**Background**
Garages with runway lifts raise a car on its wheels. For tyre, brake and suspension work, one axle must then be lifted clear of the runways. We want an air-powered sliding jack that bridges the two runways, rolls along them to either axle and raises it. One mechanic uses it alone.

**Goals**
- Lift axles of up to 1,800 kg, taken at two points anywhere from 950 to 1,300 mm apart.
- Lifting points no higher than 240 mm when lowered. They must reach at least 350 mm and rest there on a mechanical lock, or 460 mm for tall vehicles. Heights are from the runway ledge.
- At least two locked heights. Letting go of the release must put the lock back.
- If a pressure line fails, the load sinks at 0.25 m/s at most.
- One person rolls the unloaded jack by hand. It must not roll under a vehicle.

**Constraints**
- Each runway has an inner ledge 40 mm wide; from its outer edge an upright face rises 100 mm to the deck. The faces are 870 to 1,250 mm apart, depending on the lift. The installer sets the jack to the gap once.
- The lift's cross beams pass 20 mm below the ledges and must not be touched.
- Power is shop air only, 8 to 10 bar.
- Mass at most 190 kg.
- About 15 lifts a day for ten years, among water, road salt, grit and oil.
- 1,000 a year, at a factory cost of at most €1,100.
- We make garage equipment. We have sawing, turning, milling, plate cutting, bending, welding and painting in house. Regular suppliers cover castings, forgings, extrusions, heat treatment, grinding, plating, springs, rubber and plastic mouldings, pneumatics and hydraulics.

---

**What the axle and the runways ask for**

1,800 kg is 17.7 kN. I rate the jack at 20 kN, so each lifting point carries 10 kN. Four cases size the steel: lifting from the bottom, lifting points right out, runways at their widest, and resting on the lowest lock tooth.

**Getting under 240 mm**

An upright ram is the simplest lift. It needs at least 110 mm of stroke, and cap, piston and gland add about 100 mm. The arm and pad above add some 65 mm. That makes 275 mm, too tall even if it uses the 20 mm below the ledges. It would also need separate guides.

A scissor lies flat and guides itself. With 560 mm between the end pins, the table runs from 190 to 373 mm. Unloaded, the pads stand 28 mm above the table, so they start at 218 mm.

The price is force. At the bottom the arms rise 115 mm over a 548 mm base, so a level ram pushes 20 x 548 / 115 = 95 kN, or about 107 kN with pin friction. An air cylinder at 8 bar would need a bore of about 366 mm even for 17.7 kN, which cannot go under this table. So air drives a bought hydraulic foot pump.

**One flat cylinder**

On a 63 mm bore, 107 kN is 34 MPa. The pump's relief valve opens at 38 MPa. A 50 mm bore would need 48 MPa for the brief's own load, so 63 stays. The S355 barrel is 78 mm outside; at 38 MPa its inner skin sees about 180 MPa.

The rod pushes a crosshead toward the fixed pivot, and two links beside the cylinder pull the scissor's rolling foot the same way. The force closes inside the base. Weight lowers the table, so the cylinder is single-acting with one hose, which suits the cost aim.

The piston has 0.4 mm of play in the bore. An acetal back-up ring keeps the O-ring out of that gap. All oil passes a 1 mm hole in the cap, which should hold the sinking speed after a hose burst to about 0.2 m/s.

**Scissor plates and pins**

At the bottom, 5 kN at 274 mm bends each inner arm with 1.4 kN m, and the ram adds 53 kN of thrust. Over 60 x 15 mm less the 25 mm hole that is about 270 MPa. S355 leaves too little, so the scissor arms, links, pawls, sliding arms, anchor lugs, the table's end plates and the floor under the rollers are quenched and tempered plate, S690QL or 450 HB wear steel.

The main pins are 24.9 mm, in 42CrMo4, hardened and ground. They run in plain greased bores. Bushes would lower friction, but the cost aim decides against them.

**Arms that pass each other**

Two sliding arms in line would meet at the middle of the table. Closed to 950 mm, each could be only 475 mm long. At 1,300 mm it would have 200 mm left inside, and its tail would pry with 14 kN. Side by side, 650 mm arms keep 375 mm inside at that reach and pry with 7.3 kN.

So the arms lie side by side, with offset heads that bring both pads to the centre line. They reach 864 to 1,460 mm between pads. Right out, 10 kN at 355 mm bends the 80 x 30 mm section to about 310 MPa beside its stop groove. The sill then carries 22 kN at 43.5 mm off centre, a twist of about 960 N m. A floor under the arms closes the table into a box against it. A stop screw in each rib runs in a groove in the arm's side.

Tall vehicles get loose adapters of 33 and 127 mm, kept in a rack on the base.

**Reaching the runways**

Each end frame has two 50 x 15 mm bars sliding in channel sleeves, clamped by M8 screws. Guide wheels span 857 to 1,261 mm. Fully out, 168 mm of bar stays in the sleeve. A corner carries 5.4 kN with the jack's weight; at 231 mm this gives about 200 MPa in S355. The clamp screw stands in a groove whose end stops the frame.

**Rolling free, standing firm**

Rolling under 1,800 kg would put about 4.8 kN on each small ball bearing, and a 6200 is rated at about 2.4 kN static. So the bearings carry only the empty jack, on four springs. Each is 53 N/mm preloaded by 9 mm, together 1,910 N. A vehicle's weight pushes the legs 3.5 mm down onto the ledges, where friction has to hold the jack.

**A lock that comes back by itself**

A separate toothed rack would be one more heavy piece. I cut three teeth into each link instead, again for cost. Two pawls on one latch fall onto them and catch the table at 275, 325 and 365 mm. On the lowest tooth the thrust is 20 x 523 / 200 = 52 kN, or 26 kN per pawl.

To lower, the mechanic raises slightly and holds a lever up. A slot ends its swing at 31 degrees, before dead centre, so lever and latch fall back when released.

**Making 1,000 a year**

That volume does not justify forging dies. Plates are laser-cut in stock thicknesses, the sliding arms plasma-cut, and the weldments are built in jigs. Pin holes in the base are reamed in line after welding, before two of the sleeves each cover one. Wear steel is preheated for welding. Bars and tubes are sawn; shafts, rollers and cylinder parts are turned. Weldments are powder-coated with masked bores, and many small loose parts zinc-plated. The anchor pin and centre shaft get 3 mm of end play between their circlips for plate, welding and paint, and a shim takes up most of it.

Pump, hose, seals, guide rings, bearings, knob, clips and fasteners are bought.

**Order of assembly**

1. Base, then lever, cross pin and knob.
2. Cylinder, pinned to its lugs.
3. Scissor with crosshead, links and rollers, lowered in and slid under the keepers onto the rod; then the pivot shaft.
4. Latch and its shaft.
5. Table, with arms and stop screws already in, hooked over the top rollers; then the hinge pins.
6. Saddles, end frames with their carriers, tray, pump and hose. One hose end passes the bare wall hole before the split grommet closes it.

**Check against the brief**

- 1,800 kg: missed. The main sections above stay below yield at 20 kN, but the proof load of 1.25 x 20 = 25 kN must leave no lasting set. In S355 the end plates would yield from an estimated 22.4 kN, so they are S690QL, which lifts that to about 22.4 x 690 / 355 = 43.5 kN. The pivot bosses' bores and the sharp corners at the sleeve mouths are still expected to yield locally in the proof load. The end plates' welds, and stronger bosses and sleeve mouths, have to be worked out for 25 kN, at some extra cost. After that the lift is still to be tested.
- Lifting points 950 to 1,300 mm apart: met, 864 to 1,460.
- Lowered height: met, 218 mm.
- 350 mm on the lock: met. It is 389 mm, or about 370 with arms and end frames right out, after play and bending.
- 460 mm: met, about 500 with the long adapters.
- Two locked heights: met, three.
- Lock returns when released: met by its geometry; to be tested with dirt in it.
- Sinking speed: to be tested, estimated 0.2 m/s.
- Runway gap: met, 857 to 1,261 mm. The legs stand 17 to 32 mm from the face, within the 40 mm ledge.
- Cross beams: met. With play and bending, the floor sinks less than 10 mm below the ledge at worst.
- Air supply: met, the pump takes 8 to 10 bar.
- Hand rolling: to be tested. Standing firm: not shown yet. Of 19.3 kN, the springs keep 4 x 53 x 12.5 = 2,650 N on the wheels and the legs take 16.7 kN, but their grip on wet, oily ledges has to be tested.
- Mass: met at about 170 kg, though my own aim was 149.
- Ten years' duty: to be tested, once fatigue at the pin holes and welds is worked out. Water, salt and grit: open. The pins are bare and the springs only blackened, so their protection must be chosen and tried in salt spray.
- Cost: not costed, so the €1,100 is unproven until parts and labour are priced.

Two more weak spots need an answer. The first 85 mm of lift has no tooth: a lower one, with pawls sized for up to 95 kN, must be designed, or the buyer asked to rule out work there. And 34 MPa holds only while the pivots are greased; the duty test must set how often.

A third is worse: overload protection is missed. The relief valve guards against overload only near the bottom: at 325 mm its 118 kN could raise nearly 59 kN before friction. A valve that senses the load must cut the pump's air just above 20 kN at any table height; where it senses the load, and its cost, have to be worked out. The model below has neither this valve nor the stronger welds, bosses and sleeve mouths for the proof load, and the jack can't be released until it has both.

design.py (build123d, millimetres) builds the pieces and their assembly, and ends with product, the parts list, where each made piece names the folder of its shop programs. Its other words: bodies: what moves as one, the first standing still; joins: how the copies of a body hold; joints: a tree, each at 0 in the pose drawn; stops: copies that meet at the end of a range; loops: pins that close a linkage; couples: gears, screws, belts and cables; followers: pushed along until they touch; rolls: how it runs on the floor; springs: their two ends; order: each copy with the way it comes from, and how far; show: about six seconds of the product at work; along: threaded on before the wire is fixed; in_place: wound, tied or threaded where it sits; carries: the load of its use; yearly: how many are made in a year; spec: the ratings, loads, sizes and flows of such a product. Part 1 of 2:

FILE: design.py
"""Air-hydraulic sliding scissor jack for the runways of a vehicle lift, 20 kN."""
from math import asin, degrees, sqrt

from build123d import *


# Base
LENGTH, WIDTH, BASE_Z, BASE_TOP = 750, 330, 2, 115
WALL_T, END_T, HEAVY_T = 6, 10, 15
INNER_X, INNER_Y = LENGTH / 2 - END_T, WIDTH / 2 - WALL_T
FRONT_FLOOR_L = 215
DRIVE_FLOOR_X, DRIVE_FLOOR_L, DRIVE_FLOOR_T, FLOOR_TOP = 197, 186, 20, 21
STAY_X, STAY_L, STAY_W, STAY_T = 20, 600, 20, 10
KEEPER_X, KEEPER_L, KEEPER_W, KEEPER_T, KEEPER_GAP = 255, 100, 15, 8, 1
SLIDEWAY_L, SLIDEWAY_W = 50, 13
SLEEVE_L, SLEEVE_D, SLEEVE_T, SLEEVE_R = 170, 28, 6, 5  # the least bend radius for 6 mm plate
LATCH_NOTCH_W, PIVOT_NOTCH_W, PIVOT_NOTCH_Z = 24, 28, 57
PIVOT_BOSS_D, PIVOT_BOSS_L, LATCH_BOSS_D, LATCH_BOSS_L = 40, 25, 34, 15
PIVOT_FOOT_L, PIVOT_TOE_H = 55, 8  # the pivot boss stands on the floor
SHELF_X, SHELF_Z, SHELF_L, SHELF_W, SHELF_H, SHELF_T = -43, 14, 392, 150, 23, 5
RACK_L, RACK_W, RACK_Z, RACK_PITCH, RACK_Y, RACK_HOLE = 230, 72, 32, 54, 45, 40

# Scissor
PIVOT_X, PIVOT_Z, SPAN, SCISSOR_W, SKEW = -266, 45, 560, 60, 2
PIN_D, PIN_PLAY, CHAMFER = 25, 0.1, 1
SHAFT_D = PIN_D - PIN_PLAY
END_PLAY, SHIM_T, SHIM_D = 3, 2, 35  # between a pin's circlips, for rolled plate, welding and paint; shims are chosen to suit
GREASE_D, GREASE_SINK, GREASE_CROSS_D, GREASE_AT = 4, 6, 3, 17  # holes for a grease gun's cone nozzle
TABLE_Z, TABLE_LOW, HINGE_DROP = 325, 190, 30
OUTER_Y, INNER_ARM_Y, LINK_Y = 125.5, 109.5, 93.5
DOUBLER_L, DOUBLER_T = 90, 8
BRACE_W, OUTER_BRACES, INNER_BRACE = 64, [(-197, 21), (160, -8)], (122, -11)
TUBE_D, TUBE_BORE = 32, 26
FOOT_ROLLER_D, FOOT_ROLLER_W, TOP_ROLLER_D, TOP_ROLLER_W = 2 * (PIVOT_Z - FLOOR_TOP), 22, 36, 17
CLIP_GROOVE_D, CLIP_GROOVE_W, CLIP_T, CLIP_END = 23.9, 1.3, 1.2, 4  # DIN 471, 25 x 1.2
CENTRE_GRIP = 2 * OUTER_Y + HEAVY_T + 2 * DOUBLER_T + END_PLAY
FOOT_ROLLER_Y = INNER_ARM_Y + (HEAVY_T + FOOT_ROLLER_W) / 2 + 0.5
FOOT_GRIP, FOOT_SHAFT_L = 2 * INNER_ARM_Y + HEAVY_T + 2 * FOOT_ROLLER_W + END_PLAY, 316
AXLE_GRIP = HEAVY_T + 2 * TOP_ROLLER_W + 1.4
RISE = TABLE_Z - HINGE_DROP - PIVOT_Z
ANGLE = degrees(asin(RISE / SPAN))
FOOT_X = PIVOT_X + sqrt(SPAN**2 - RISE**2)
CENTRE = ((PIVOT_X + FOOT_X) / 2, 0, PIVOT_Z + RISE / 2)
HINGE_Z = TABLE_Z - HINGE_DROP

# Table and arms
TABLE_H, END_PLATE_H, WINDOW_H = 58, 69, 31.5
BEND_R = 7.5  # a safe inside radius for 6 mm plate
RIB_Y, RIB_H, GUIDE_H, GUIDE_T = 90, 50, 33.5, 4
TRACK_X, TRACK_W, HINGE_BOSS_D, HINGE_BOSS_L, HINGE_BOSS_DROP, HINGE_PIN_L = 250, 22, 40, 41, 3, 73
TIP_GROOVE_W, TIP_GROOVE_H = 9, 1  # grooves for the tips of set screws
ACCESS_X, ACCESS_DROP, ACCESS_D = 106, 25, 22
STOP_D, STOP_L, ARM_GROOVE_W, ARM_GROOVE_H = 8, 20, 14, 11  # the stop screw in each rib, and its groove in the arm's side
ARM_L, ARM_W, ARM_T, ARM_Y, HEAD_R, NECK_R = 650, 80, 30, 43.5, 40, 15
PAD_TAP, PAD_BOSS_D = 11, 9.5
PAD_IN, PAD_OUT, PAD_LEFT, PAD_RIGHT = 432, 730, 475, 497
ARM_TOP = TABLE_Z - WALL_T - (WINDOW_H - ARM_T) / 2
STOP_Z = TABLE_Z - ACCESS_DROP
ARM_GROOVE_AT = (ACCESS_X - (PAD_IN + PAD_OUT) / 2, ARM_Y + ARM_W / 2, STOP_Z - ARM_TOP)
ARM_GROOVE_L = PAD_OUT - PAD_IN + STOP_D - ARM_GROOVE_W  # between the centres of its ends
SPIGOT_D, SPIGOT_L, SOCKET_D, COLLAR_D, COLLAR_H = 38, 25, 38.5, 50, 14.5
DISC_D, DISC_T, PILOT_D, RECESS_D = 110, 8, 30, 107.5  # the pad is stretched over the disc
PAD_D, PAD_H, TREAD_H, TREADS = 122, 20, 2.5, 8
STUD_CIRCLE, STUD_D, HUB_D, BLOCK_R, BLOCK_ARC, PAD_SEAT = 61, 18, 30, (46, 59), 34, 12
SHORT_ADAPTER, LONG_ADAPTER = (33, 26), (127, 110)  # rise, depth of the socket

# Drive: the cylinder that lies under the scissor, and its hose
LINK_L, LINK_W = 420, 46
TEETH, TOOTH_H, TOOTH_L, TOOTH_LAND, TOOTH_RAKE = (8, 30, 52), 9, 14, 2, 0.8
CROSS_X, CROSS_D, CROSS_L = FOOT_X - LINK_L, 45, 2 * LINK_Y - HEAVY_T - 1
CROSS_GRIP = 2 * LINK_Y + HEAVY_T + END_PLAY
SOCKET_OD, SOCKET_BORE, SOCKET_FROM, SOCKET_TO, SOCKET_SCREW = 40, 20, 12, 45, 36
BORE, BARREL_D, BARREL_L, CAP_X, CAP_L, CAP_PILOT, CAP_PILOT_D, LEAD_IN, WELD_BEVEL = 63, 78, 143, 66, 26, 4, 62.8, (1.5, 4), 5
GLAND_THREAD, FINE, GLAND_L, GLAND_FLANGE, RELIEF_L, RELIEF_DEPTH = 68, 1.5, 24, 10, 3, 2.4  # M68 x 1.5
ROD_D, ROD_L, ROD_SPIGOT, ROD_THREAD, ROD_THREAD_L = 35, 114, 18, 16, 20  # M16 x 1.5
ROD_SPIGOT_D = SOCKET_BORE - 0.2  # the socket is bored before it is welded
PISTON_D, PISTON_L = 62.6, 38
PISTON_GROOVES = [(60, 8, 6.2), (57.3, 17, 6.2), (53, 26, 8)]  # root, start, width: guide ring, O-ring 56 x 3.55 with one back-up ring, seal 63 x 53 x 7.3
BACKUP_T, SCARF_ANGLE, SCARF_GAP = 1.4, 30, 0.1  # the O-ring's back-up ring
GLAND_BORE, GLAND_GROOVES = 35.5, [(38, 16, 6.2), (43, 26, 5.2)]  # guide ring, wiper
VENT_D, VENT_R, SPANNER_D, SPANNER_R = 3, 27, 6, 29
PORT_D, PORT_PITCH, PORT_L, PORT_FACE_W, PORT_FACE_R, PORT_ANGLE = 9.73, 0.907, 8, 16, 37.5, 25  # G 1/8, ISO 1179-1
OILWAY_D, OILWAY_L, OILWAY_R, RESTRICTOR_D = 5, 8, 25, 1
PORT_TAP, PISTON_TAP = PORT_L + 3, ROD_THREAD_L + 3
ANCHOR_X, EYE_L, EYE_T, EYE_GAP, LUG_Y = 135, 82, 25, 0.5, 21
LUG_FRONT, LUG_BACK, LUG_TOP, LUG_SHOULDER, LUG_TOE_H = 25, 50, 26, 18, 4
ANCHOR_GRIP = 2 * LUG_Y + HEAVY_T + END_PLAY
PISTON_X = CROSS_X + SOCKET_TO + ROD_L
GLAND_X = CAP_X - BARREL_L + GLAND_L
RAM_UP = PISTON_X - GLAND_X
RAM_DOWN = FOOT_X - PIVOT_X - sqrt(SPAN**2 - (TABLE_LOW - HINGE_DROP - PIVOT_Z) ** 2)
HOSE_D, HOSE_BORE, HOSE_X, HOSE_Z, HOSE_R = 8, 4, 118, 39, 50
FITTING_L, FITTING_AF, FERRULE_D, FERRULE_L = 24, 14, 13.9, 14
HOSE_HOLE, GROMMET_D, GROMMET_L, GROMMET_ROOM = 18, 21, 10, 23  # the hole passes the hose's crimped ends

# Lock
LATCH_X, LATCH_Z, LATCH_HOLE, LATCH_SHAFT_D, LATCH_TUBE_D, LATCH_L, LATCH_BAR = 343, 95, 20, 19.7, 30, 286, 25
PAWL = [(-38.5, -12.5), (-38.5, 15), (-136, 15), (-140, 11), (-140, -1), (-137.7, -27), (-134, -27), (-124, -16), (-50, -13)]
PAWL_HEEL = [(-24, -26), (-20, -47), (-10, -47), (-10, -12.5)]
PAWL_Y, LATCH_FLAT = LINK_Y - 3, 1.5  # the pawls stand clear of the inner arms
LATCH_LIFT, EASE = 8, 2  # the ram must ease the load off the pawls before they can be lifted
LEVER_X, LEVER_Z, LEVER_D, LEVER_HOLE = 350, 38, 10, 10.2
LEVER_IN, LEVER_OUT, LEVER_BEND, LEVER_R, LEVER_TILT, LEVER_END_Y = 118, 64, 60, 15, 7, -78
KNOB_D, KNOB_H, KNOB_TAP, KNOB_THREAD = 32, 29, 15, 16  # DIN 319
BUSH_D, BUSH_L, BUSH_SLOT_L, BUSH_SLOT_W = 20, 80, 10, 6.5
CAM_D, CAM_L, CAM_TIP, CAM_ANGLE = 5, 32, 28, 105
LEVER_SWING = 2 * degrees(asin(BUSH_SLOT_L / BUSH_D) - asin(CAM_D / BUSH_D))  # it ends well before dead centre: let go, lever and latch fall back

# End frames and wheel carriers
BAR_L, BAR_H, BAR_Y, BAR_Z, END_TRAVEL = 370, 50, 174, 78, 200
BAR_PLAY = 2.5  # in the sleeve's height, for rolled flat, bending and paint
CLAMP_D, CLAMP_L, STOP_GROOVE_W, STOP_GROOVE_H = 8, 25, 12, 6
ANGLE_X, ANGLE_W, ANGLE_L, ANGLE_T = 377, 43, 390, 8
LIP_Z = BAR_Z + BAR_H / 2 - ANGLE_T
CARRIER_X, LEG_Y, LEG_W, LEG_Z, WEB_Z, BOLT_Z, BOLT_SLOT_W = 406, 114, 20, 3.5, 12, 40, 14.5
BOLT_BUSH_D, BOLT_BUSH_BORE, BOLT_BUSH_L = 14, 10.2, 16.8
SPRING_Y, SPRING_D, SPRING_WIRE, SPRING_L, SPRING_FREE, SPRING_COILS = 80, 15, 3, 45, 54, 9
CHEEK_L, CHEEK_H, CHEEK_T, CHEEK_GAP, SEAT_L, BRIDGE_L, BRIDGE_T = 292, 50, 5, 17, 184, 24, 4
SEAT_Z = BASE_Z + CHEEK_T
WHEEL_Y, WHEEL_Z, AXLE_D, AXLE_HEAD_D, AXLE_HEAD_H, AXLE_L = 135, 15, 9.95, 13, 1.5, 33  # bearing 6200
E_CLIP_D, E_CLIP_AT, E_CLIP_W = 8, CHEEK_GAP + 2 * CHEEK_T + 1.8, 1.05  # DIN 6799, 8, with end play for plate and paint
BEARING_W, WHEEL_SPACER_D, WHEEL_SPACER_BORE, WHEEL_SPACER_L = 9, 15, 10.2, 3.8
GUIDE_X, GUIDE_Y, GUIDE_Z, GUIDE_D, GUIDE_L, GUIDE_BORE = 413, 171, 40, 35, 31, 10.3
NECK_D, STUD_THREAD_L = 12, 15

# Pump and its tray
PUMP_X, PUMP_Y, PUMP_L, PUMP_W, PUMP_H, PUMP_STEP = SHELF_X, -258, 302, 146, 123, 82
COVER_SCREWS = [(x, y) for x in (-138, -45, 45, 138) for y in (-61, 61)] + [(-138, 0)]
OUTLET = (HOSE_X - PUMP_X, 0, 56)
PEDAL_W, PEDAL_PIVOT, PEDAL_RIB = 96, (44, 13), 5
PEDAL = [(-128, 4), (-128, 31), (-66, 33), (120, 74), (174, 77), (174, 73), (82, 4)]
PEDAL_RIBS = [(-122, -82), (-58, 12), (48, 118)]
TRAY_L, TRAY_W, TRAY_H, TRAY_T, TRAY_R, TRAY_RETURN = 300, 140, 36, 2, 5, 16  # it holds the pump clear of the slide bars
TRAY_FOOT_L, TRAY_FOOT_W, TRAY_SCREW_IN, TRAY_SCREW_HOLE = (SHELF_L - TRAY_L) / 2, 130, 19, 5.5
TRAY_FOOT_Y = TRAY_FOOT_W / 2 - WIDTH / 2 - SHELF_W
TRAY_SCREWS = [(SHELF_X + s * (SHELF_L / 2 - TRAY_SCREW_IN), TRAY_FOOT_Y) for s in (-1, 1)]
PUMP_Z = SHELF_Z + TRAY_T

UP = (Align.CENTER, Align.CENTER, Align.MIN)
DOWN = (Align.CENTER, Align.CENTER, Align.MAX)


# Shapes that many pieces share. Plates lie in XY about their middle plane; round pieces stand along Z.
def plate(length, width, thickness, holes=()):
    with BuildPart() as p:
        Box(length, width, thickness)
        for x, y, d in holes:
            with Locations((x, y)):
                Hole(d / 2)
    return p.part


def ring(outside, bore, length, edge=0):
    with BuildPart() as p:
        Cylinder(outside / 2, length)
        if edge:
            chamfer(p.edges().filter_by(GeomType.CIRCLE), edge)
        Hole(bore / 2)
    return p.part


def boss(outline, bore, length):
    """A welded boss, bored at the origin, with an M6 set screw hole toward +Y."""
    with BuildPart() as p:
        extrude(outline, length / 2, both=True)
        Hole(bore / 2)
        Cylinder(3, 2 * bore, rotation=(-90, 0, 0), align=UP, mode=Mode.SUBTRACT)
    return p.part


def shaft(d, length):
    with BuildPart() as p:
        Cylinder(d / 2, length)
        chamfer(p.edges().filter_by(GeomType.CIRCLE), CHAMFER)
    return p.part


def tip_groove(d):
    """The room of a groove for a set screw's tip."""
    return ring(d + 1, d - 2 * TIP_GROOVE_H, TIP_GROOVE_W)


def clipped_shaft(grip, length=None):
    """A shaft with a circlip groove at each side of its grip."""
    with BuildPart() as p:
        add(shaft(SHAFT_D, length or grip + 2 * CLIP_END))
        with Locations(*[(0, 0, s * (grip + CLIP_GROOVE_W) / 2) for s in (-1, 1)]):
            add(ring(PIN_D + 1, CLIP_GROOVE_D, CLIP_GROOVE_W), mode=Mode.SUBTRACT)
    return p.part


def folded(points, thickness, radius, length):
    """A bent strip: its outer face runs through the points in XY, counter-clockwise."""
    with BuildPart() as p:
        with BuildSketch():
            with BuildLine():
                FilletPolyline(*points, radius=radius + thickness)
                offset(amount=thickness, side=Side.LEFT)
            make_face()
        extrude(amount=length / 2, both=True)
    return p.part


def drilled(d, depth):
    """The room of a blind drilled hole, from z = 0 downward."""
    with BuildPart() as p:
        with BuildSketch(Plane.XZ):
            Polygon((0, 0), (0, -depth - 0.3 * d), (d / 2, -depth), (d / 2, 0), align=None)
        revolve(axis=Axis.Z)
    return p.part


def tapped(d, pitch, depth):
    """The room of a blind tapped hole, from z = 0 downward."""
    with BuildPart() as p:
        add(drilled(d - pitch, depth + 3 * pitch))
        Cylinder(d / 2, depth, align=DOWN)
    return p.part


# Base
WALL_Z, WALL_H = (BASE_TOP + BASE_Z) / 2, BASE_TOP - BASE_Z
WALL_PINS = [(PIVOT_X, PIVOT_Z - WALL_Z, PIN_D), (LATCH_X, LATCH_Z - WALL_Z, LATCH_HOLE)]
LEVER_SEAT = (LEVER_X, LEVER_Z - WALL_Z, LEVER_HOLE)
SLEEVE_X, SLEEVE_H = (LENGTH - SLEEVE_L) / 2, BAR_H + BAR_PLAY + 2 * SLEEVE_T
SLEEVE_FOLD = [(0, -SLEEVE_H / 2), (SLEEVE_D, -SLEEVE_H / 2), (SLEEVE_D, SLEEVE_H / 2), (0, SLEEVE_H / 2)], SLEEVE_T, SLEEVE_R, SLEEVE_L


def make_near_wall():
    return plate(LENGTH, WALL_H, WALL_T, [*WALL_PINS, LEVER_SEAT, (HOSE_X, HOSE_Z - WALL_Z, HOSE_HOLE)])


def make_far_wall():
    return plate(LENGTH, WALL_H, WALL_T, WALL_PINS)


def make_end_wall():
    return plate(2 * INNER_Y, WALL_H, END_T)


def make_front_floor():
    return plate(FRONT_FLOOR_L, 2 * INNER_Y, WALL_T)


def make_drive_floor():
    return plate(DRIVE_FLOOR_L, 2 * INNER_Y, DRIVE_FLOOR_T)


def make_wall_stay():
    """It stiffens the far wall between the floors, as the shelf does the near one."""
    return plate(STAY_L, STAY_W, STAY_T)


def make_keeper():
    return plate(KEEPER_L, KEEPER_W, KEEPER_T)


def make_slideway():
    """A link sinks 1 onto it beside the crosshead, which then lies below the line of thrust and is kept down by it."""
    return plate(SLIDEWAY_L, SLIDEWAY_W, SLIDEWAY_W)


def make_pivot_boss():
    """Its foot leads the scissor's thrust into the floor as well as the wall."""
    r, low = PIVOT_BOSS_D / 2, BASE_Z + WALL_T - PIVOT_Z
    with BuildSketch() as s:
        Circle(r)
        Polygon((-r, 0), (-r, low), (PIVOT_FOOT_L, low), (PIVOT_FOOT_L, low + PIVOT_TOE_H), Vector(r, 0).rotate(Axis.Z, 45), align=None)
    return boss(s.sketch, PIN_D, PIVOT_BOSS_L)


def make_latch_boss():
    """Its back bears on the end wall."""
    with BuildSketch() as s:
        Circle(LATCH_BOSS_D / 2)
        Rectangle(INNER_X - LATCH_X, LATCH_BOSS_D, align=(Align.MIN, Align.CENTER))
    return boss(s.sketch, LATCH_HOLE, LATCH_BOSS_L)


def make_anchor_lug():
    """It is welded along its outer side and its ends, clear of the eye."""
    low = FLOOR_TOP - PIVOT_Z
    with BuildPart() as p:
        with BuildSketch() as s:
            Polygon((-LUG_FRONT, low), (LUG_BACK, low), (LUG_BACK, low + LUG_TOE_H), (LUG_SHOULDER, LUG_TOP), (-LUG_FRONT, LUG_TOP), align=None)
            fillet(s.vertices().group_by(Axis.Y)[-1], 10)
            Circle(PIN_D / 2, mode=Mode.SUBTRACT)
        extrude(amount=HEAVY_T / 2, both=True)
    return p.part


def make_sleeve(notch=None):
    """A channel along Z, open toward -X. The notch (place, height, width) lets a shaft into the base."""
    with BuildPart() as p:
        add(folded(*SLEEVE_FOLD))
        with Locations(Plane.YZ):
            Hole(CLAMP_D / 2)  # M8, tapped through the weld nut
        if notch:
            along, height, width = notch
            with BuildSketch(Plane.YZ):
                SlotCenterPoint((height + SLEEVE_H, along), (height, along), width)
            extrude(amount=SLEEVE_D, mode=Mode.SUBTRACT)
    return p.part


LATCH_NOTCH = (SLEEVE_X - LATCH_X, LATCH_Z - BAR_Z, LATCH_NOTCH_W)
PIVOT_NOTCH = (-SLEEVE_X - PIVOT_X, BAR_Z - PIVOT_NOTCH_Z, PIVOT_NOTCH_W)


def make_latch_sleeve():
    """The bar pries on the flange beyond the notch, which is welded to the wall through its whole thickness and round both ends."""
    return make_sleeve(LATCH_NOTCH)


def make_pivot_sleeve():
    return make_sleeve(PIVOT_NOTCH)


SHELF_FOLD = [(-SHELF_W, 0), (0, 0), (0, SHELF_H)], SHELF_T, SHELF_T, SHELF_L
SHELF_HOLES = [(y + WIDTH / 2, 0, x - SHELF_X) for x, y in TRAY_SCREWS]
SHELF_NOTCH = (0, HOSE_Z - SHELF_Z + SHELF_T, HOSE_X - SHELF_X)  # round the grommet


def make_shelf():
    with BuildPart() as p:
        add(folded(*SHELF_FOLD))
        with Locations(*SHELF_HOLES):
            Cylinder(2.5, SHELF_T, rotation=(-90, 0, 0), align=UP, mode=Mode.SUBTRACT)  # M5
        with Locations(SHELF_NOTCH):
            Cylinder(GROMMET_ROOM / 2, 3 * SHELF_T, rotation=(0, 90, 0), mode=Mode.SUBTRACT)
    return p.part


def make_rack():
    with BuildPart() as p:
        with BuildSketch() as s:
            Rectangle(RACK_L, RACK_W, align=(Align.CENTER, Align.MIN))
            fillet(s.vertices().group_by(Axis.Y)[-1], 20)
            with Locations((0, RACK_Y)), GridLocations(RACK_PITCH, 0, 4, 1):
                Circle(RACK_HOLE / 2, mode=Mode.SUBTRACT)
        extrude(amount=WALL_T / 2, both=True)
    return p.part


# Scissor
LOWER_EYE = Vector(-SPAN / 2, 0).rotate(Axis.Z, SKEW)


def make_scissor_arm():
    """The end holes lie off the middle line, so that the arms fold flatter. The lower eye is greased from above, where the pin doesn't press."""
    with BuildPart() as p:
        with BuildSketch():
            SlotCenterToCenter(SPAN, SCISSOR_W)
            with Locations(Rot(Z=SKEW)), GridLocations(SPAN / 2, 0, 3, 1):
                Circle(PIN_D / 2, mode=Mode.SUBTRACT)
        extrude(amount=HEAVY_T / 2, both=True)
        with Locations(Location((LOWER_EYE.X, SCISSOR_W / 2, 0), (-90, 0, 0))):
            CounterSinkHole(GREASE_D / 2, GREASE_SINK / 2, SCISSOR_W / 2, 90)
    return p.part


def make_doubler():
    with BuildPart() as p:
        with BuildSketch():
            RectangleRounded(DOUBLER_L, SCISSOR_W - 2, 5)
            Circle(PIN_D / 2, mode=Mode.SUBTRACT)
        extrude(amount=DOUBLER_T / 2, both=True)
    return p.part


def make_outer_brace():
    return plate(BRACE_W, 2 * OUTER_Y - HEAVY_T, WALL_T)


def make_inner_brace():
    return plate(BRACE_W, 2 * INNER_ARM_Y - HEAVY_T, WALL_T)


def make_pivot_tube():
    return ring(TUBE_D, TUBE_BORE, 2 * OUTER_Y - HEAVY_T)


def make_link_spacer():
    return ring(TUBE_D, TUBE_BORE, CROSS_L)


def make_pivot_shaft():
    return shaft(SHAFT_D, WIDTH - 2)


def make_roller_shaft():
    return clipped_shaft(FOOT_GRIP, FOOT_SHAFT_L)

def make_hinge_pin():
    with BuildPart() as p:
        add(shaft(SHAFT_D, HINGE_PIN_L))
        with Locations((0, 0, (HINGE_PIN_L - HINGE_BOSS_L) / 2)):
            add(tip_groove(SHAFT_D), mode=Mode.SUBTRACT)
    return p.part

def make_centre_shaft():
    """It turns in the wide bores of the outer arms and their doublers, which are greased through its ends."""
    with BuildPart() as p:
        add(clipped_shaft(CENTRE_GRIP))
        for end in Rot(), Rot(Y=180):
            with Locations(end * Pos(0, 0, CENTRE_GRIP / 2 + CLIP_END)):
                add(drilled(GREASE_D, GREASE_AT + GREASE_CROSS_D), mode=Mode.SUBTRACT)
                with Locations((0, 0, -GREASE_AT)):
                    Cylinder(GREASE_CROSS_D / 2, PIN_D, rotation=(90, 0, 0), align=UP, mode=Mode.SUBTRACT)
    return p.part


def make_top_axle():
    return clipped_shaft(AXLE_GRIP)


def make_foot_roller():
    return ring(FOOT_ROLLER_D, PIN_D, FOOT_ROLLER_W, CHAMFER)


def make_top_roller():
    return ring(TOP_ROLLER_D, PIN_D, TOP_ROLLER_W, CHAMFER)


# Table
TABLE_FOLD = [(WIDTH / 2, -TABLE_H), (WIDTH / 2, 0), (-WIDTH / 2, 0), (-WIDTH / 2, -TABLE_H)], WALL_T, BEND_R, LENGTH


def make_table_top():
    """A channel along Z with its top face at y = 0."""
    with BuildPart() as p:
        add(folded(*TABLE_FOLD))
        with Locations(Plane.YZ):
            with Locations((-HINGE_DROP, PIVOT_X)):
                Cylinder(PIN_D / 2, WIDTH, mode=Mode.SUBTRACT)
            with Locations(*[(-ACCESS_DROP, s * ACCESS_X, s * WIDTH / 2) for s in (-1, 1)]):
                Cylinder(ACCESS_D / 2, 3 * WALL_T, mode=Mode.SUBTRACT)
    return p.part


def make_end_plate():
    with BuildPart() as p:
        with BuildSketch() as s:
            Rectangle(2 * INNER_Y, END_PLATE_H, align=(Align.CENTER, Align.MAX))
            fillet(s.vertices().group_by(Axis.Y)[-1], BEND_R)
            with Locations((ARM_Y, 0)):
                Rectangle(2 * ARM_Y - GUIDE_T, 2 * WINDOW_H, mode=Mode.SUBTRACT)
        extrude(amount=END_T / 2, both=True)
    return p.part


RIB_PINS = [(x, WALL_T - HINGE_DROP, PIN_D) for x in (PIVOT_X, -PIVOT_X)]
RIB_STOP = (-ACCESS_X, WALL_T - ACCESS_DROP)


def make_rib():
    """One rib serves both sides, so it has the hinge hole at each end. It holds the table top down over the arm's tail."""
    with BuildPart() as p:
        with BuildSketch():
            Rectangle(2 * INNER_X, RIB_H, align=(Align.CENTER, Align.MAX))
            with Locations(*[pin[:2] for pin in RIB_PINS]):
                Circle(PIN_D / 2, mode=Mode.SUBTRACT)
            with Locations(RIB_STOP):
                Circle(STOP_D / 2, mode=Mode.SUBTRACT)  # M8, reached through the hole in the table's side
        extrude(amount=END_T / 2, both=True)
    return p.part


def make_divider():
    """It parts the two arms."""
    return plate(2 * INNER_X, GUIDE_H, GUIDE_T)


def make_guide_floor():
    """It lies below the windows' sills, so only an unloaded arm's tail rests on it. It closes the box that the offset arms twist."""
    return plate(2 * INNER_X, 2 * RIB_Y - END_T, GUIDE_T)


def make_track():
    return plate(KEEPER_L, TRACK_W, WALL_T)


def make_hinge_boss():
    """The bore lies off centre, which leaves the set screw a thick wall."""
    return boss(Pos(0, HINGE_BOSS_DROP) * Circle(HINGE_BOSS_D / 2), PIN_D, HINGE_BOSS_L)


def make_arm():
    """The origin is on top, in the middle of the socket; the shank runs toward -X. The ends of the groove meet the stop screw."""
    with BuildPart() as p:
        with BuildSketch() as s:
            with Locations((HEAD_R, ARM_Y)):
                Rectangle(ARM_L + HEAD_R, ARM_W, align=(Align.MAX, Align.CENTER))
            fillet(s.vertices().group_by(Axis.X)[-1].sort_by(Axis.Y)[-1], HEAD_R + 3)
            Circle(HEAD_R)
            Rectangle(HEAD_R, ARM_Y - ARM_W / 2, align=(Align.MIN, Align.MIN))
            fillet(s.vertices().sort_by_distance((-HEAD_R, 0))[0], NECK_R)
            Circle(SOCKET_D / 2, mode=Mode.SUBTRACT)
        extrude(amount=-ARM_T)
        with BuildSketch(Location(ARM_GROOVE_AT, (-90, 0, 0))):
            SlotCenterToCenter(ARM_GROOVE_L, ARM_GROOVE_W)
        extrude(amount=-ARM_GROOVE_H, mode=Mode.SUBTRACT)
    return p.part


def spigot(collar_h):
    """A collar on z = 0 with the 38 spigot under it."""
    with BuildPart() as p:
        Cylinder(COLLAR_D / 2, collar_h, align=UP)
        Cylinder(SPIGOT_D / 2, SPIGOT_L, align=DOWN)
        chamfer(p.edges().sort_by(Axis.Z)[0], CHAMFER)
    return p.part


def make_saddle_spigot():
    with BuildPart() as p:
        add(spigot(COLLAR_H))
        Cylinder(PILOT_D / 2, COLLAR_H + DISC_T, align=UP)
        Cylinder(PAD_BOSS_D / 2, COLLAR_H + PAD_SEAT, align=UP)  # the pad's screw seats on it
        with Locations((0, 0, COLLAR_H + PAD_SEAT)):
            add(tapped(6, 1, PAD_TAP), mode=Mode.SUBTRACT)
    return p.part


def make_saddle_disc():
    return ring(DISC_D, PILOT_D + 0.5, DISC_T)


def adapter(rise, depth):
    with BuildPart() as p:
        add(spigot(rise))
        chamfer(p.edges().sort_by(Axis.Z)[-1], CHAMFER)
        with Locations((0, 0, rise)):
            Hole(SOCKET_D / 2, depth)
    return p.part


def make_short_adapter():
    return adapter(*SHORT_ADAPTER)


def make_long_adapter():
    return adapter(*LONG_ADAPTER)


def make_pad():
    with BuildPart() as p:
        Cylinder(PAD_D / 2, PAD_H - TREAD_H, align=UP)
        with BuildSketch() as block:
            Circle(BLOCK_R[1])
            Circle(BLOCK_R[0], mode=Mode.SUBTRACT)
            Polygon((0, 0), *[Vector(PAD_D, 0).rotate(Axis.Z, a * BLOCK_ARC / 2) for a in (-1, 1)], align=None, mode=Mode.INTERSECT)
            fillet(block.vertices(), 2)
            with PolarLocations(0, TREADS):
                add(block.sketch)
            with PolarLocations(STUD_CIRCLE / 2, TREADS, 180 / TREADS):
                Circle(STUD_D / 2)
            Circle(HUB_D / 2)
        extrude(amount=PAD_H)
        Cylinder(RECESS_D / 2, DISC_T, align=UP, mode=Mode.SUBTRACT)
        with Locations((0, 0, PAD_H)):
            CounterBoreHole((PAD_BOSS_D + 0.5) / 2, 6.5, PAD_H - PAD_SEAT)
    return p.part


# Drive
def make_link():
    """The origin is the eye on the roller shaft; the teeth face it. On the lock, its underside bears on the drive floor."""
    top = LINK_W / 2
    with BuildPart() as p:
        with BuildSketch():
            SlotCenterPoint((-LINK_L / 2, 0), (0, 0), LINK_W)
            with Locations(*[(-at, top) for at in TEETH]):
                Polygon((-TOOTH_L, 0), (0, 0), (-TOOTH_RAKE, TOOTH_H), (-TOOTH_RAKE - TOOTH_LAND, TOOTH_H), align=None)
            with Locations((0, 0), (-LINK_L, 0)):
                Circle(PIN_D / 2, mode=Mode.SUBTRACT)
        extrude(amount=HEAVY_T / 2, both=True)
    return p.part


def make_crosshead():
    with BuildPart() as p:
        add(clipped_shaft(CROSS_GRIP))
        add(shaft(CROSS_D, CROSS_L))
    return p.part


def make_socket():
    """Coped to the crosshead, whose axis is Y."""
    with BuildPart() as p:
        with Locations((0, 0, (SOCKET_FROM + SOCKET_TO) / 2)):
            add(ring(SOCKET_OD, SOCKET_BORE, SOCKET_TO - SOCKET_FROM))
        Cylinder(CROSS_D / 2, CROSS_L, rotation=(90, 0, 0), mode=Mode.SUBTRACT)
        with Locations((0, 0, SOCKET_SCREW)):
            Cylinder(4, SOCKET_OD, rotation=(0, -90, 0), align=UP, mode=Mode.SUBTRACT)  # M8
    return p.part


def make_barrel():
    """The mouth is at z = 0, with a relief and a lead-in for the seals behind its thread. The far end is bevelled for the cap's weld."""
    r, t, lead = BORE / 2, GLAND_THREAD / 2, GLAND_L + RELIEF_L
    with BuildPart() as p:
        with BuildSketch(Plane.XZ):
            Polygon((t, 0), (BARREL_D / 2, 0), (BARREL_D / 2, BARREL_L), (r, BARREL_L), (r, lead + LEAD_IN[1]), (r + LEAD_IN[0], lead), (t, lead), align=None)
        revolve(axis=Axis.Z)
        chamfer(p.edges().group_by(Axis.Z)[-1].sort_by(SortBy.RADIUS)[-1], WELD_BEVEL)
    return p.part


PORT = Location((PORT_FACE_R, 0, CAP_L / 2), (0, 90, 0))


def make_cap():
    """The oil port looks toward +X. All oil passes the restrictor, so that with a burst hose the rated load sinks at 0.2 m/s at most."""
    with BuildPart() as p:
        Cylinder(BARREL_D / 2, CAP_L, align=UP)
        Cylinder(CAP_PILOT_D / 2, CAP_PILOT, align=DOWN)
        chamfer(p.edges().sort_by(Axis.Z)[0], CHAMFER)
        with Locations(PORT):
            Box(PORT_FACE_W, BARREL_D, PORT_L, align=UP, mode=Mode.SUBTRACT)  # the face for the hose end's seal
            add(tapped(PORT_D, PORT_PITCH, PORT_TAP), mode=Mode.SUBTRACT)
        with Locations(Pos(OILWAY_R, 0, -CAP_PILOT) * Rot(X=180)):
            add(drilled(OILWAY_D, OILWAY_L), mode=Mode.SUBTRACT)
            Cylinder(RESTRICTOR_D / 2, CAP_PILOT + CAP_L / 2, align=DOWN, mode=Mode.SUBTRACT)
    return p.part


def make_eye():
    """Its long, flat underside meets the floor before the cylinder can kick up; the slideways stop it from dropping."""
    with BuildPart() as p:
        with BuildSketch() as s:
            with Locations((CAP_X + CAP_L - ANCHOR_X, 0)):
                Rectangle(EYE_L, 2 * (PIVOT_Z - FLOOR_TOP - EYE_GAP), align=(Align.MIN, Align.CENTER))
            fillet(s.vertices().group_by(Axis.X)[-1].sort_by(Axis.Y)[-1], 20)
            Circle(PIN_D / 2, mode=Mode.SUBTRACT)
        extrude(amount=EYE_T / 2, both=True)
    return p.part


def make_anchor_pin():
    return clipped_shaft(ANCHOR_GRIP)


def make_piston():
    with BuildPart() as p:
        Cylinder(PISTON_D / 2, PISTON_L, align=UP)
        chamfer(p.edges().filter_by(GeomType.CIRCLE), CHAMFER)
        for root, start, width in PISTON_GROOVES:
            with Locations((0, 0, start + width / 2)):
                add(ring(BORE, root, width), mode=Mode.SUBTRACT)
        add(tapped(ROD_THREAD, FINE, PISTON_TAP), rotation=(180, 0, 0), mode=Mode.SUBTRACT)
    return p.part


def make_rod():
    with BuildPart() as p:
        with Locations((0, 0, ROD_L / 2)):
            add(shaft(ROD_D, ROD_L))
        Cylinder(ROD_SPIGOT_D / 2, ROD_SPIGOT, align=DOWN)
        Cylinder(ROD_THREAD / 2, ROD_L + ROD_THREAD_L, align=UP)
        chamfer([p.edges().sort_by(Axis.Z)[i] for i in (0, -1)], CHAMFER)
        with Locations((0, 0, ROD_L + RELIEF_L / 2)):
            add(ring(ROD_THREAD, ROD_THREAD - RELIEF_DEPTH, RELIEF_L), mode=Mode.SUBTRACT)
        with Locations((0, 0, SOCKET_SCREW - SOCKET_TO)):
            add(tip_groove(ROD_SPIGOT_D), mode=Mode.SUBTRACT)
    return p.part


def make_gland():
    """The face that stops the piston is at z = 0. The rod side breathes through the vent."""
    top = GLAND_L + GLAND_FLANGE
    with BuildPart() as p:
        Cylinder(GLAND_THREAD / 2, GLAND_L, align=UP)
        with Locations((0, 0, GLAND_L)):
            Cylinder(BARREL_D / 2, GLAND_FLANGE, align=UP)
        chamfer([p.edges().sort_by(Axis.Z)[i] for i in (0, -1)], CHAMFER)
        with Locations((0, 0, GLAND_L - RELIEF_L / 2)):
            add(ring(GLAND_THREAD, GLAND_THREAD - RELIEF_DEPTH, RELIEF_L), mode=Mode.SUBTRACT)
        Hole(GLAND_BORE / 2)
        for root, start, width in GLAND_GROOVES:
            with Locations((0, 0, start)):
                Cylinder(root / 2, width, align=UP, mode=Mode.SUBTRACT)
        with Locations((0, -VENT_R, top)):
            Hole(VENT_D / 2)
        with Locations((SPANNER_R, 0, top), (-SPANNER_R, 0, top)):
            add(drilled(SPANNER_D, SPANNER_D), mode=Mode.SUBTRACT)
    return p.part


# Lock
def make_latch_tube():
    """The bar lies on its flat and is welded along both sides, so that the two bend as one."""
    with BuildPart() as p:
        add(ring(LATCH_TUBE_D, LATCH_HOLE, LATCH_L))
        split(bisect_by=Plane.YZ.offset(LATCH_FLAT - LATCH_TUBE_D / 2))
    return p.part


def make_latch_bar():
    return plate(LATCH_BAR, LATCH_L, LATCH_BAR)


def make_pawl():
    """The origin is the latch shaft. The tip's face leans 4 degrees from square to the line from there, so load draws it in.
    The heel lies under the latch bar; the lever's cross pin pushes the near one."""
    with BuildPart() as p:
        with BuildSketch():
            Polygon(*PAWL, *PAWL_HEEL, align=None)
        extrude(amount=HEAVY_T / 2, both=True)
    return p.part


def make_latch_shaft():
    return shaft(LATCH_SHAFT_D, WIDTH - 2)


BUSH_Y = BUSH_L / 2 - INNER_Y
SLOT_AT = BUSH_Y + PAWL_Y


def make_lever_bush():
    """The slot holds the lever's cross pin in place and ends its swing."""
    with BuildPart() as p:
        add(ring(BUSH_D, LEVER_HOLE, BUSH_L))
        with BuildSketch(Plane.YZ), Locations((0, SLOT_AT)):
            SlotOverall(BUSH_SLOT_L, BUSH_SLOT_W)
        extrude(amount=BUSH_D, mode=Mode.SUBTRACT)
    return p.part


LEVER_TIP = Pos(0, 0, LEVER_IN) * Rot(Y=LEVER_BEND) * Pos(0, 0, LEVER_OUT)
CAM_AT, CAM_TURN = LEVER_END_Y + PAWL_Y, CAM_ANGLE - LEVER_TILT


def make_lever():
    with BuildPart() as p:
        with BuildLine():
            FilletPolyline((0, 0, 0), (0, 0, LEVER_IN), LEVER_TIP.position, radius=LEVER_R)
        with BuildSketch():
            Circle(LEVER_D / 2)
        sweep()
        with Locations(Pos(0, 0, CAM_AT) * Rot(Z=CAM_TURN) * Rot(Y=90)):
            Cylinder(CAM_D / 2, 2 * LEVER_D, mode=Mode.SUBTRACT)
    return p.part


# End frames and wheel carriers
ANGLE_FOLD = [(ANGLE_W, 0), (0, 0), (0, -BAR_H)], ANGLE_T, ANGLE_T, ANGLE_L
BRIDGE_FOLD = [(BRIDGE_L, 0), (0, 0), (0, -CHEEK_H)], BRIDGE_T, BRIDGE_T, CHEEK_GAP
BAR_X = ANGLE_X - BAR_L / 2
STOP_GROOVE_X = SLEEVE_X - BAR_X - (END_TRAVEL - STOP_GROOVE_W + CLAMP_D) / 2


def make_slide_bar():
    """The clamp screw bears on the floor of the groove. Slackened, it still stands in it, and stops the bar at full reach."""
    with BuildPart() as p:
        Box(BAR_L, BAR_H, HEAVY_T)
        with BuildSketch(Plane.XY.offset(HEAVY_T / 2)), Locations((STOP_GROOVE_X, 0)):
            SlotCenterToCenter(END_TRAVEL, STOP_GROOVE_W)
        extrude(amount=-STOP_GROOVE_H, mode=Mode.SUBTRACT)
    return p.part


def make_cross_angle():
    return folded(*ANGLE_FOLD)


def make_leg_plate():
    """Heights are from the rail, on which the two legs stand under load."""
    with BuildPart() as p:
        with BuildSketch():
            with Locations((0, LEG_Z)):
                Rectangle(2 * LEG_Y, LIP_Z - LEG_Z, align=(Align.CENTER, Align.MIN))
            Rectangle(2 * (LEG_Y - LEG_W), 2 * WEB_Z, mode=Mode.SUBTRACT)
            with GridLocations(2 * SPRING_Y, 0, 2, 1):
                Rectangle(SPRING_D + 2, 2 * (SEAT_Z + SPRING_L), mode=Mode.SUBTRACT)
            SlotCenterPoint((0, LIP_Z), (0, BOLT_Z + (BOLT_SLOT_W - BOLT_BUSH_D) / 2), BOLT_SLOT_W, mode=Mode.SUBTRACT)  # the bolt's bush bears on its end
        extrude(amount=HEAVY_T / 2, both=True)
    return p.part


def make_wheel_stud():
    """The origin is under the guide wheel, where the M10 thread begins."""
    with BuildPart() as p:
        Cylinder(5, STUD_THREAD_L, align=DOWN)
        Cylinder(5, GUIDE_L + 0.5, align=UP)
        with Locations((0, 0, LIP_Z - GUIDE_Z)):
            Cylinder(NECK_D / 2, LIP_Z - GUIDE_Z - GUIDE_L - 0.5, align=DOWN)
        chamfer(p.edges().sort_by(Axis.Z)[0], CHAMFER)
    return p.part


def make_guide_wheel():
    return ring(GUIDE_D, GUIDE_BORE, GUIDE_L, CHAMFER)


CHEEK_AXLES = [(s * WHEEL_Y, WHEEL_Z, 10) for s in (-1, 1)]


def make_cheek():
    with BuildPart() as p:
        with BuildSketch() as s:
            with Locations((0, BASE_Z)):
                Rectangle(CHEEK_L, CHEEK_H, align=(Align.CENTER, Align.MIN))
            fillet(s.vertices().group_by(Axis.Y)[0], 8)
        extrude(amount=CHEEK_T / 2, both=True)
        for x, y, d in [*CHEEK_AXLES, (0, BOLT_Z, 10.5)]:
            with Locations((x, y)):
                Hole(d / 2)
    return p.part


def make_spring_seat():
    return plate(CHEEK_GAP, SEAT_L, CHEEK_T)


def make_bridge():
    """It spaces the cheeks above a bearing and guides the edge of the leg plate."""
    return folded(*BRIDGE_FOLD)


def make_bolt_bush():
    return ring(BOLT_BUSH_D, BOLT_BUSH_BORE, BOLT_BUSH_L)


def make_wheel_axle():
    with BuildPart() as p:
        Cylinder(AXLE_HEAD_D / 2, AXLE_HEAD_H, align=UP)
        Cylinder(AXLE_D / 2, AXLE_L, align=DOWN)
        chamfer(p.edges().sort_by(Axis.Z)[0], 0.5)
        with Locations((0, 0, -E_CLIP_AT - E_CLIP_W / 2)):
            add(ring(AXLE_HEAD_D, E_CLIP_D, E_CLIP_W), mode=Mode.SUBTRACT)
    return p.part


def make_wheel_spacer():
    return ring(WHEEL_SPACER_D, WHEEL_SPACER_BORE, WHEEL_SPACER_L)


def make_spring():
    with BuildPart() as p:
        Cylinder(SPRING_D / 2, SPRING_L, align=UP)
        Hole(SPRING_D / 2 - SPRING_WIRE)
    return p.part


# Pump tray
TRAY_X, TRAY_Y = TRAY_L / 2, TRAY_W / 2
TRAY_FOLD = [(-TRAY_X, TRAY_RETURN - TRAY_Y), (-TRAY_X, -TRAY_Y), (TRAY_X, -TRAY_Y), (TRAY_X, TRAY_Y - TRAY_RETURN - 0.5)], TRAY_T, TRAY_R, TRAY_H

TRAY_FOOT_FOLD = [(0, TRAY_T + TRAY_H), (0, 0), (TRAY_FOOT_L, 0)], TRAY_T, TRAY_T, TRAY_FOOT_W


def make_tray_floor():
    with BuildPart() as p:
        with BuildSketch():
            RectangleRounded(TRAY_L, TRAY_W, TRAY_R + TRAY_T)
        extrude(amount=TRAY_T / 2, both=True)
    return p.part

def make_tray_foot():
    with BuildPart() as p:
        add(folded(*TRAY_FOOT_FOLD))
        with Locations(Location((TRAY_FOOT_L - TRAY_SCREW_IN, 0, 0), (90, 0, 0))):
            Hole(TRAY_SCREW_HOLE / 2)
    return p.part


def make_tray_wall():
    """One side and one end; two of them close the tray."""
    return folded(*TRAY_FOLD)


# Bought parts
def make_pump():
    """Reservoir, cover, air motor, oil outlet and air plug of the foot pump."""
    with BuildPart() as p:
        for (z0, less0), (z1, less1) in [((0, 15), (PUMP_STEP, 12)), ((PUMP_STEP, 7), (PUMP_H - 3, 0))]:
            for z, less in (z0, less0), (z1, less1):
                with BuildSketch(Plane.XY.offset(z)):
                    RectangleRounded(PUMP_L - less, PUMP_W - less, 7)
            loft()
        for z in PUMP_H, PUMP_STEP + 3:  # cover, and the bead at the reservoir's step
            with BuildSketch(Plane.XY.offset(z)):
                RectangleRounded(PUMP_L - 4, PUMP_W - 4, 7)
            extrude(amount=-3)
        with Locations((PEDAL_PIVOT[0], 0, PUMP_H)):
            Box(50, PEDAL_W - 9, 24, align=UP)
            with Locations((0, 0, PEDAL_PIVOT[1])):
                Cylinder(4.9, PEDAL_W - 2, rotation=(90, 0, 0))
        with Locations(Pos(OUTLET) * Rot(X=-90)):
            with Locations((-12, 0, 0)):
                Box(52, 26, 26, align=DOWN)
            add(tapped(PORT_D, PORT_PITCH, PORT_TAP), mode=Mode.SUBTRACT)
        with Locations(Location((PUMP_L / 2 - 5, 25, 98), (0, 90, 0))):
            Cylinder(8, 14, align=UP)
            Cylinder(6, 34, align=UP)  # 1/4 inch air plug
            Cylinder(3.5, 34, align=UP, mode=Mode.SUBTRACT)
        with Locations(*[(x, y, PUMP_H) for x, y in COVER_SCREWS]):
            Hole(1.5, 10)
    return p.part


def make_pedal():
    """A ribbed shell; heights are from the pump's cover."""
    heel, toe, wall = PEDAL[0][0], PEDAL[4][0], 4
    top = [Vector(x, 0, z) for x, z in PEDAL[1:5]]
    with BuildPart() as p:
        with BuildSketch(Plane.XZ) as side:
            Polygon(*PEDAL, align=None)
            fillet(side.vertices().sort_by_distance(PEDAL[1])[0], wall)
        extrude(amount=PEDAL_W / 2, both=True)
        with BuildSketch() as plan:
            with Locations(((heel + toe) / 2, 0)):
                Rectangle(toe - heel, PEDAL_W)
            fillet(plan.vertices().group_by(Axis.X)[0], 10)
            fillet(plan.vertices().group_by(Axis.X)[-1], 4)
        extrude(amount=100, mode=Mode.INTERSECT)
        with BuildSketch(Plane.XZ):
            Polygon((heel + 8, 0), (toe - 20, 0), (toe - 20, 58), *[(v.X + 8, v.Z - 8) for v in top[2::-1]], align=None)
        extrude(amount=PEDAL_W / 2 - wall, both=True, mode=Mode.SUBTRACT)
        with BuildSketch():
            with Locations((139, 0)):
                RectangleRounded(30, 78, 6)
        extrude(amount=100, mode=Mode.SUBTRACT)
        with BuildSketch(Plane.XZ):
            for start, end in PEDAL_RIBS:
                a, b = top[:2] if end < top[1].X else top[1:3]
                with Locations(*[(x, a.Z + (b.Z - a.Z) * (x - a.X) / (b.X - a.X)) for x in range(start, end + 1, PEDAL_RIB)]):
                    Rectangle(PEDAL_RIB / 2, 3)
            with Locations(PEDAL_PIVOT):
                Circle(5)
        extrude(amount=PEDAL_W / 2, both=True, mode=Mode.SUBTRACT)
    return p.part


def make_fitting():
    """G 1/8 hose end: the thread points to -Z, the ferrule to +Z. The seal lies in its collar"""
    with BuildPart() as p:
        Cylinder(PORT_D / 2, PORT_L, align=DOWN)
        Cylinder(FERRULE_D / 2, FITTING_L, align=UP)
        with BuildSketch(Plane.XY.offset(2)):
            RegularPolygon(FITTING_AF / 2, 6, major_radius=False)
        extrude(amount=6)
        with Locations((0, 0, FITTING_L)):
            CounterBoreHole(HOSE_BORE / 2, HOSE_D / 2, FERRULE_L)
    return p.part


CYLINDER = Pos(0, 0, PIVOT_Z) * Rot(Y=90)  # its Z is the product's X
CAP = CYLINDER * Pos(0, 0, CAP_X) * Rot(Z=PORT_ANGLE - 90)
PUMP = Pos(PUMP_X, PUMP_Y, PUMP_Z)
GROMMET = Pos(HOSE_X, -INNER_Y - WALL_T / 2, HOSE_Z) * Rot(X=90)
PORTS = [PUMP * Pos(OUTLET) * Rot(X=-90), CAP * PORT]


def make_hose():
    """From the pump through the grommet, then under the near link to the cylinder. No bend is under 30 in radius."""
    (a0, a1), (b0, b1) = [[(port * Pos(0, 0, z)).position for z in (FITTING_L - FERRULE_L, FITTING_L + 1)] for port in PORTS]
    outside, inside = [(GROMMET * Pos(0, 0, s * GROMMET_L / 2)).position for s in (1, -1)]
    level = b1 + Vector(0, 0, HOSE_R).rotate(Axis.X, PORT_ANGLE) - (0, 0, HOSE_R)
    under = Vector(level.X, -LINK_Y, level.Z)
    with BuildPart() as p:
        with BuildLine():
            for start, end in (a0, a1), (outside, inside), (under, level), (b1, b0):
                Line(start, end)
            for start, end in (a1, outside), (inside, under):
                TangentArc(start, (start + end) / 2, tangent=(0, 1, 0))
                TangentArc(end, (start + end) / 2, tangent=(0, -1, 0))
            TangentArc(level, b1, tangent=(0, 1, 0))
        with BuildSketch(Plane(a0, z_dir=a1 - a0)):
            Circle(HOSE_D / 2)
            Circle(HOSE_BORE / 2, mode=Mode.SUBTRACT)
        sweep()
    return p.part


def make_grommet():
    with BuildPart() as p:
        add(ring(GROMMET_D, HOSE_D, GROMMET_L))
        add(ring(GROMMET_D + 1, HOSE_HOLE, WALL_T), mode=Mode.SUBTRACT)
    return p.part


def make_knob():
    with BuildPart() as p:
        with Locations((0, 0, KNOB_H - KNOB_D / 2)):
            Sphere(KNOB_D / 2)
        split(bisect_by=Plane.XY)
        Cylinder(LEVER_D / 2, KNOB_TAP, align=UP, mode=Mode.SUBTRACT)
    return p.part


def screw(d, length, head_d=0, head_h=0, head="cap", key=0):
    """The origin is under the head; a set screw has none. key: the hexagon socket."""
    with BuildPart() as p:
        Cylinder(d / 2, length, align=DOWN)
        chamfer(p.edges().sort_by(Axis.Z)[0], 0.6)
        if head == "hex":
            add(hexagon(head_d, head_h))
        elif head_d:
            Cylinder(head_d / 2, head_h, align=UP)
            fillet(p.edges().sort_by(Axis.Z)[-1], head_h * (0.8 if head == "dome" else 0.1))
        if key:
            with BuildSketch(Plane.XY.offset(head_h)):
                RegularPolygon(key / 2, 6, major_radius=False)
            extrude(amount=-0.4 * d, mode=Mode.SUBTRACT)
    return p.part


def hexagon(flats, height):
    with BuildPart() as p:
        Cylinder(0.58 * flats, height, align=UP)
        chamfer(p.edges().sort_by(Axis.Z)[-1], 0.07 * flats)
        with BuildSketch():
            RegularPolygon(flats / 2, 6, major_radius=False)
        extrude(amount=height, mode=Mode.INTERSECT)
    return p.part


def make_lock_nut():
    with BuildPart() as p:
        add(hexagon(16, 8.4))
        Cylinder(7, 11.4, align=UP)
        Hole(5)
    return p.part


def make_weld_nut():
    with BuildPart() as p:
        add(hexagon(14, 6.5))
        Hole(4)
    return p.part


def clip(outside, groove, thickness, gap):
    with BuildPart() as p:
        with BuildSketch():
            Circle(outside / 2)
            Circle(groove / 2, mode=Mode.SUBTRACT)
            Rectangle(outside, gap, align=(Align.MIN, Align.CENTER), mode=Mode.SUBTRACT)
        extrude(amount=thickness)
    return p.part


def standing_ring(outside, bore, height):
    with BuildPart() as p, Locations((0, 0, height / 2)):
        add(ring(outside, bore, height))
    return p.part


def make_o_ring():
    with BuildPart() as p:
        Torus((56 + 3.55) / 2, 3.55 / 2)
    return p.part


def make_backup_ring():
    """It lies behind the O-ring, away from the oil, and shuts the gap between piston and bore. The scarf cut lets it open over the piston."""
    with BuildPart() as p:
        add(standing_ring(BORE - 0.05, PISTON_GROOVES[1][0], BACKUP_T))
        with Locations(Location((0, 0, BACKUP_T / 2), (SCARF_ANGLE, 0, 0))):
            Box(BORE, BORE, SCARF_GAP, align=(Align.MIN, Align.CENTER, Align.CENTER), mode=Mode.SUBTRACT)
    return p.part


def make_piston_seal():
    """A U-cup, open toward the oil; its lips are drawn into bore and groove."""
    with BuildPart() as p:
        with BuildSketch(Plane.XZ):
            Polygon((26.5, 0), (31.4, 0), (32, 7.3), (30.2, 7.3), (29, 4), (27.8, 7.3), (26, 7.3), align=None)
        revolve(axis=Axis.Z)
    return p.part


SIDES = (-1, 1)  # near, far
ENDS = (Rot(Z=180), Rot())  # left, right: the two ends are alike
UPRIGHT = Rot(X=90)  # a plate stands along X; a round piece lies along Y
ACROSS = Rot(Z=90) * UPRIGHT  # a plate stands along Y; a round piece lies along X
OUTER = Pos(CENTRE) * Rot(Y=SKEW - ANGLE)
INNER = Pos(CENTRE) * Rot(Z=180) * Rot(Y=SKEW - ANGLE)
TABLE = Pos(0, 0, TABLE_Z - WALL_T)
LATCH = Pos(LATCH_X, 0, LATCH_Z)
LEVER = Pos(LEVER_X, LEVER_END_Y, LEVER_Z) * UPRIGHT
ARMS = [end * Pos(x, 0, ARM_TOP) for end, x in zip(ENDS, (PAD_LEFT, PAD_RIGHT))]
CLAMPS = [end * Pos(SLEEVE_X, s * WIDTH / 2, BAR_Z) * Rot(X=-s * 90) for end in ENDS for s in SIDES]
CARRIERS = [end * Pos(CARRIER_X, 0, 0) for end in ENDS]
WHEELS = [carrier * Pos(0, s * WHEEL_Y, WHEEL_Z) * ACROSS for carrier in CARRIERS for s in SIDES]
GUIDES = [end * Pos(GUIDE_X, s * GUIDE_Y, GUIDE_Z) for end in ENDS for s in SIDES]
PISTON = CYLINDER * Pos(0, 0, PISTON_X)
GLAND = CYLINDER * Pos(0, 0, GLAND_X) * Rot(X=180) * Rot(Z=90)
TOP_ROLLER_YS = [s * OUTER_Y + k * (HEAVY_T + TOP_ROLLER_W + 1) / 2 for s in SIDES for k in (-s, s)]
ANCHOR_PIN, CENTRE_SHAFT = SHIMMED = [(ANCHOR_X, SHIM_T / 2, PIVOT_Z, ANCHOR_GRIP), (CENTRE[0], SHIM_T / 2, CENTRE[2], CENTRE_GRIP)]  # the shim is at the far end
CLIPPED = [ANCHOR_PIN, (CROSS_X, 0, PIVOT_Z, CROSS_GRIP), CENTRE_SHAFT, *[(FOOT_X, s * OUTER_Y, HINGE_Z, AXLE_GRIP) for s in SIDES], (FOOT_X, 0, PIVOT_Z, FOOT_GRIP)]

if __name__ == "__main__":
    end_wall, keeper, pivot_boss, latch_boss, lug, sleeve = make_end_wall(), make_keeper(), make_pivot_boss(), make_latch_boss(), make_anchor_lug(), make_sleeve()
    scissor_arm, doubler, outer_brace, link = make_scissor_arm(), make_doubler(), make_outer_brace(), make_link()
    foot_roller, top_roller, top_axle, hinge_pin = make_foot_roller(), make_top_roller(), make_top_axle(), make_hinge_pin()
    slideway, tray_foot, shim = make_slideway(), make_tray_foot(), ring(SHIM_D, PIN_D + 0.1, SHIM_T)
    end_plate, rib, track, hinge_boss, pawl = make_end_plate(), make_rib(), make_track(), make_hinge_boss(), make_pawl()
    arm, saddle_spigot, saddle_disc, pad = make_arm(), make_saddle_spigot(), make_saddle_disc(), make_pad()
    short_adapter, long_adapter, tray_wall, fitting = make_short_adapter(), make_long_adapter(), make_tray_wall(), make_fitting()
    slide_bar, cross_angle, leg_plate, wheel_stud, guide_wheel = make_slide_bar(), make_cross_angle(), make_leg_plate(), make_wheel_stud(), make_guide_wheel()
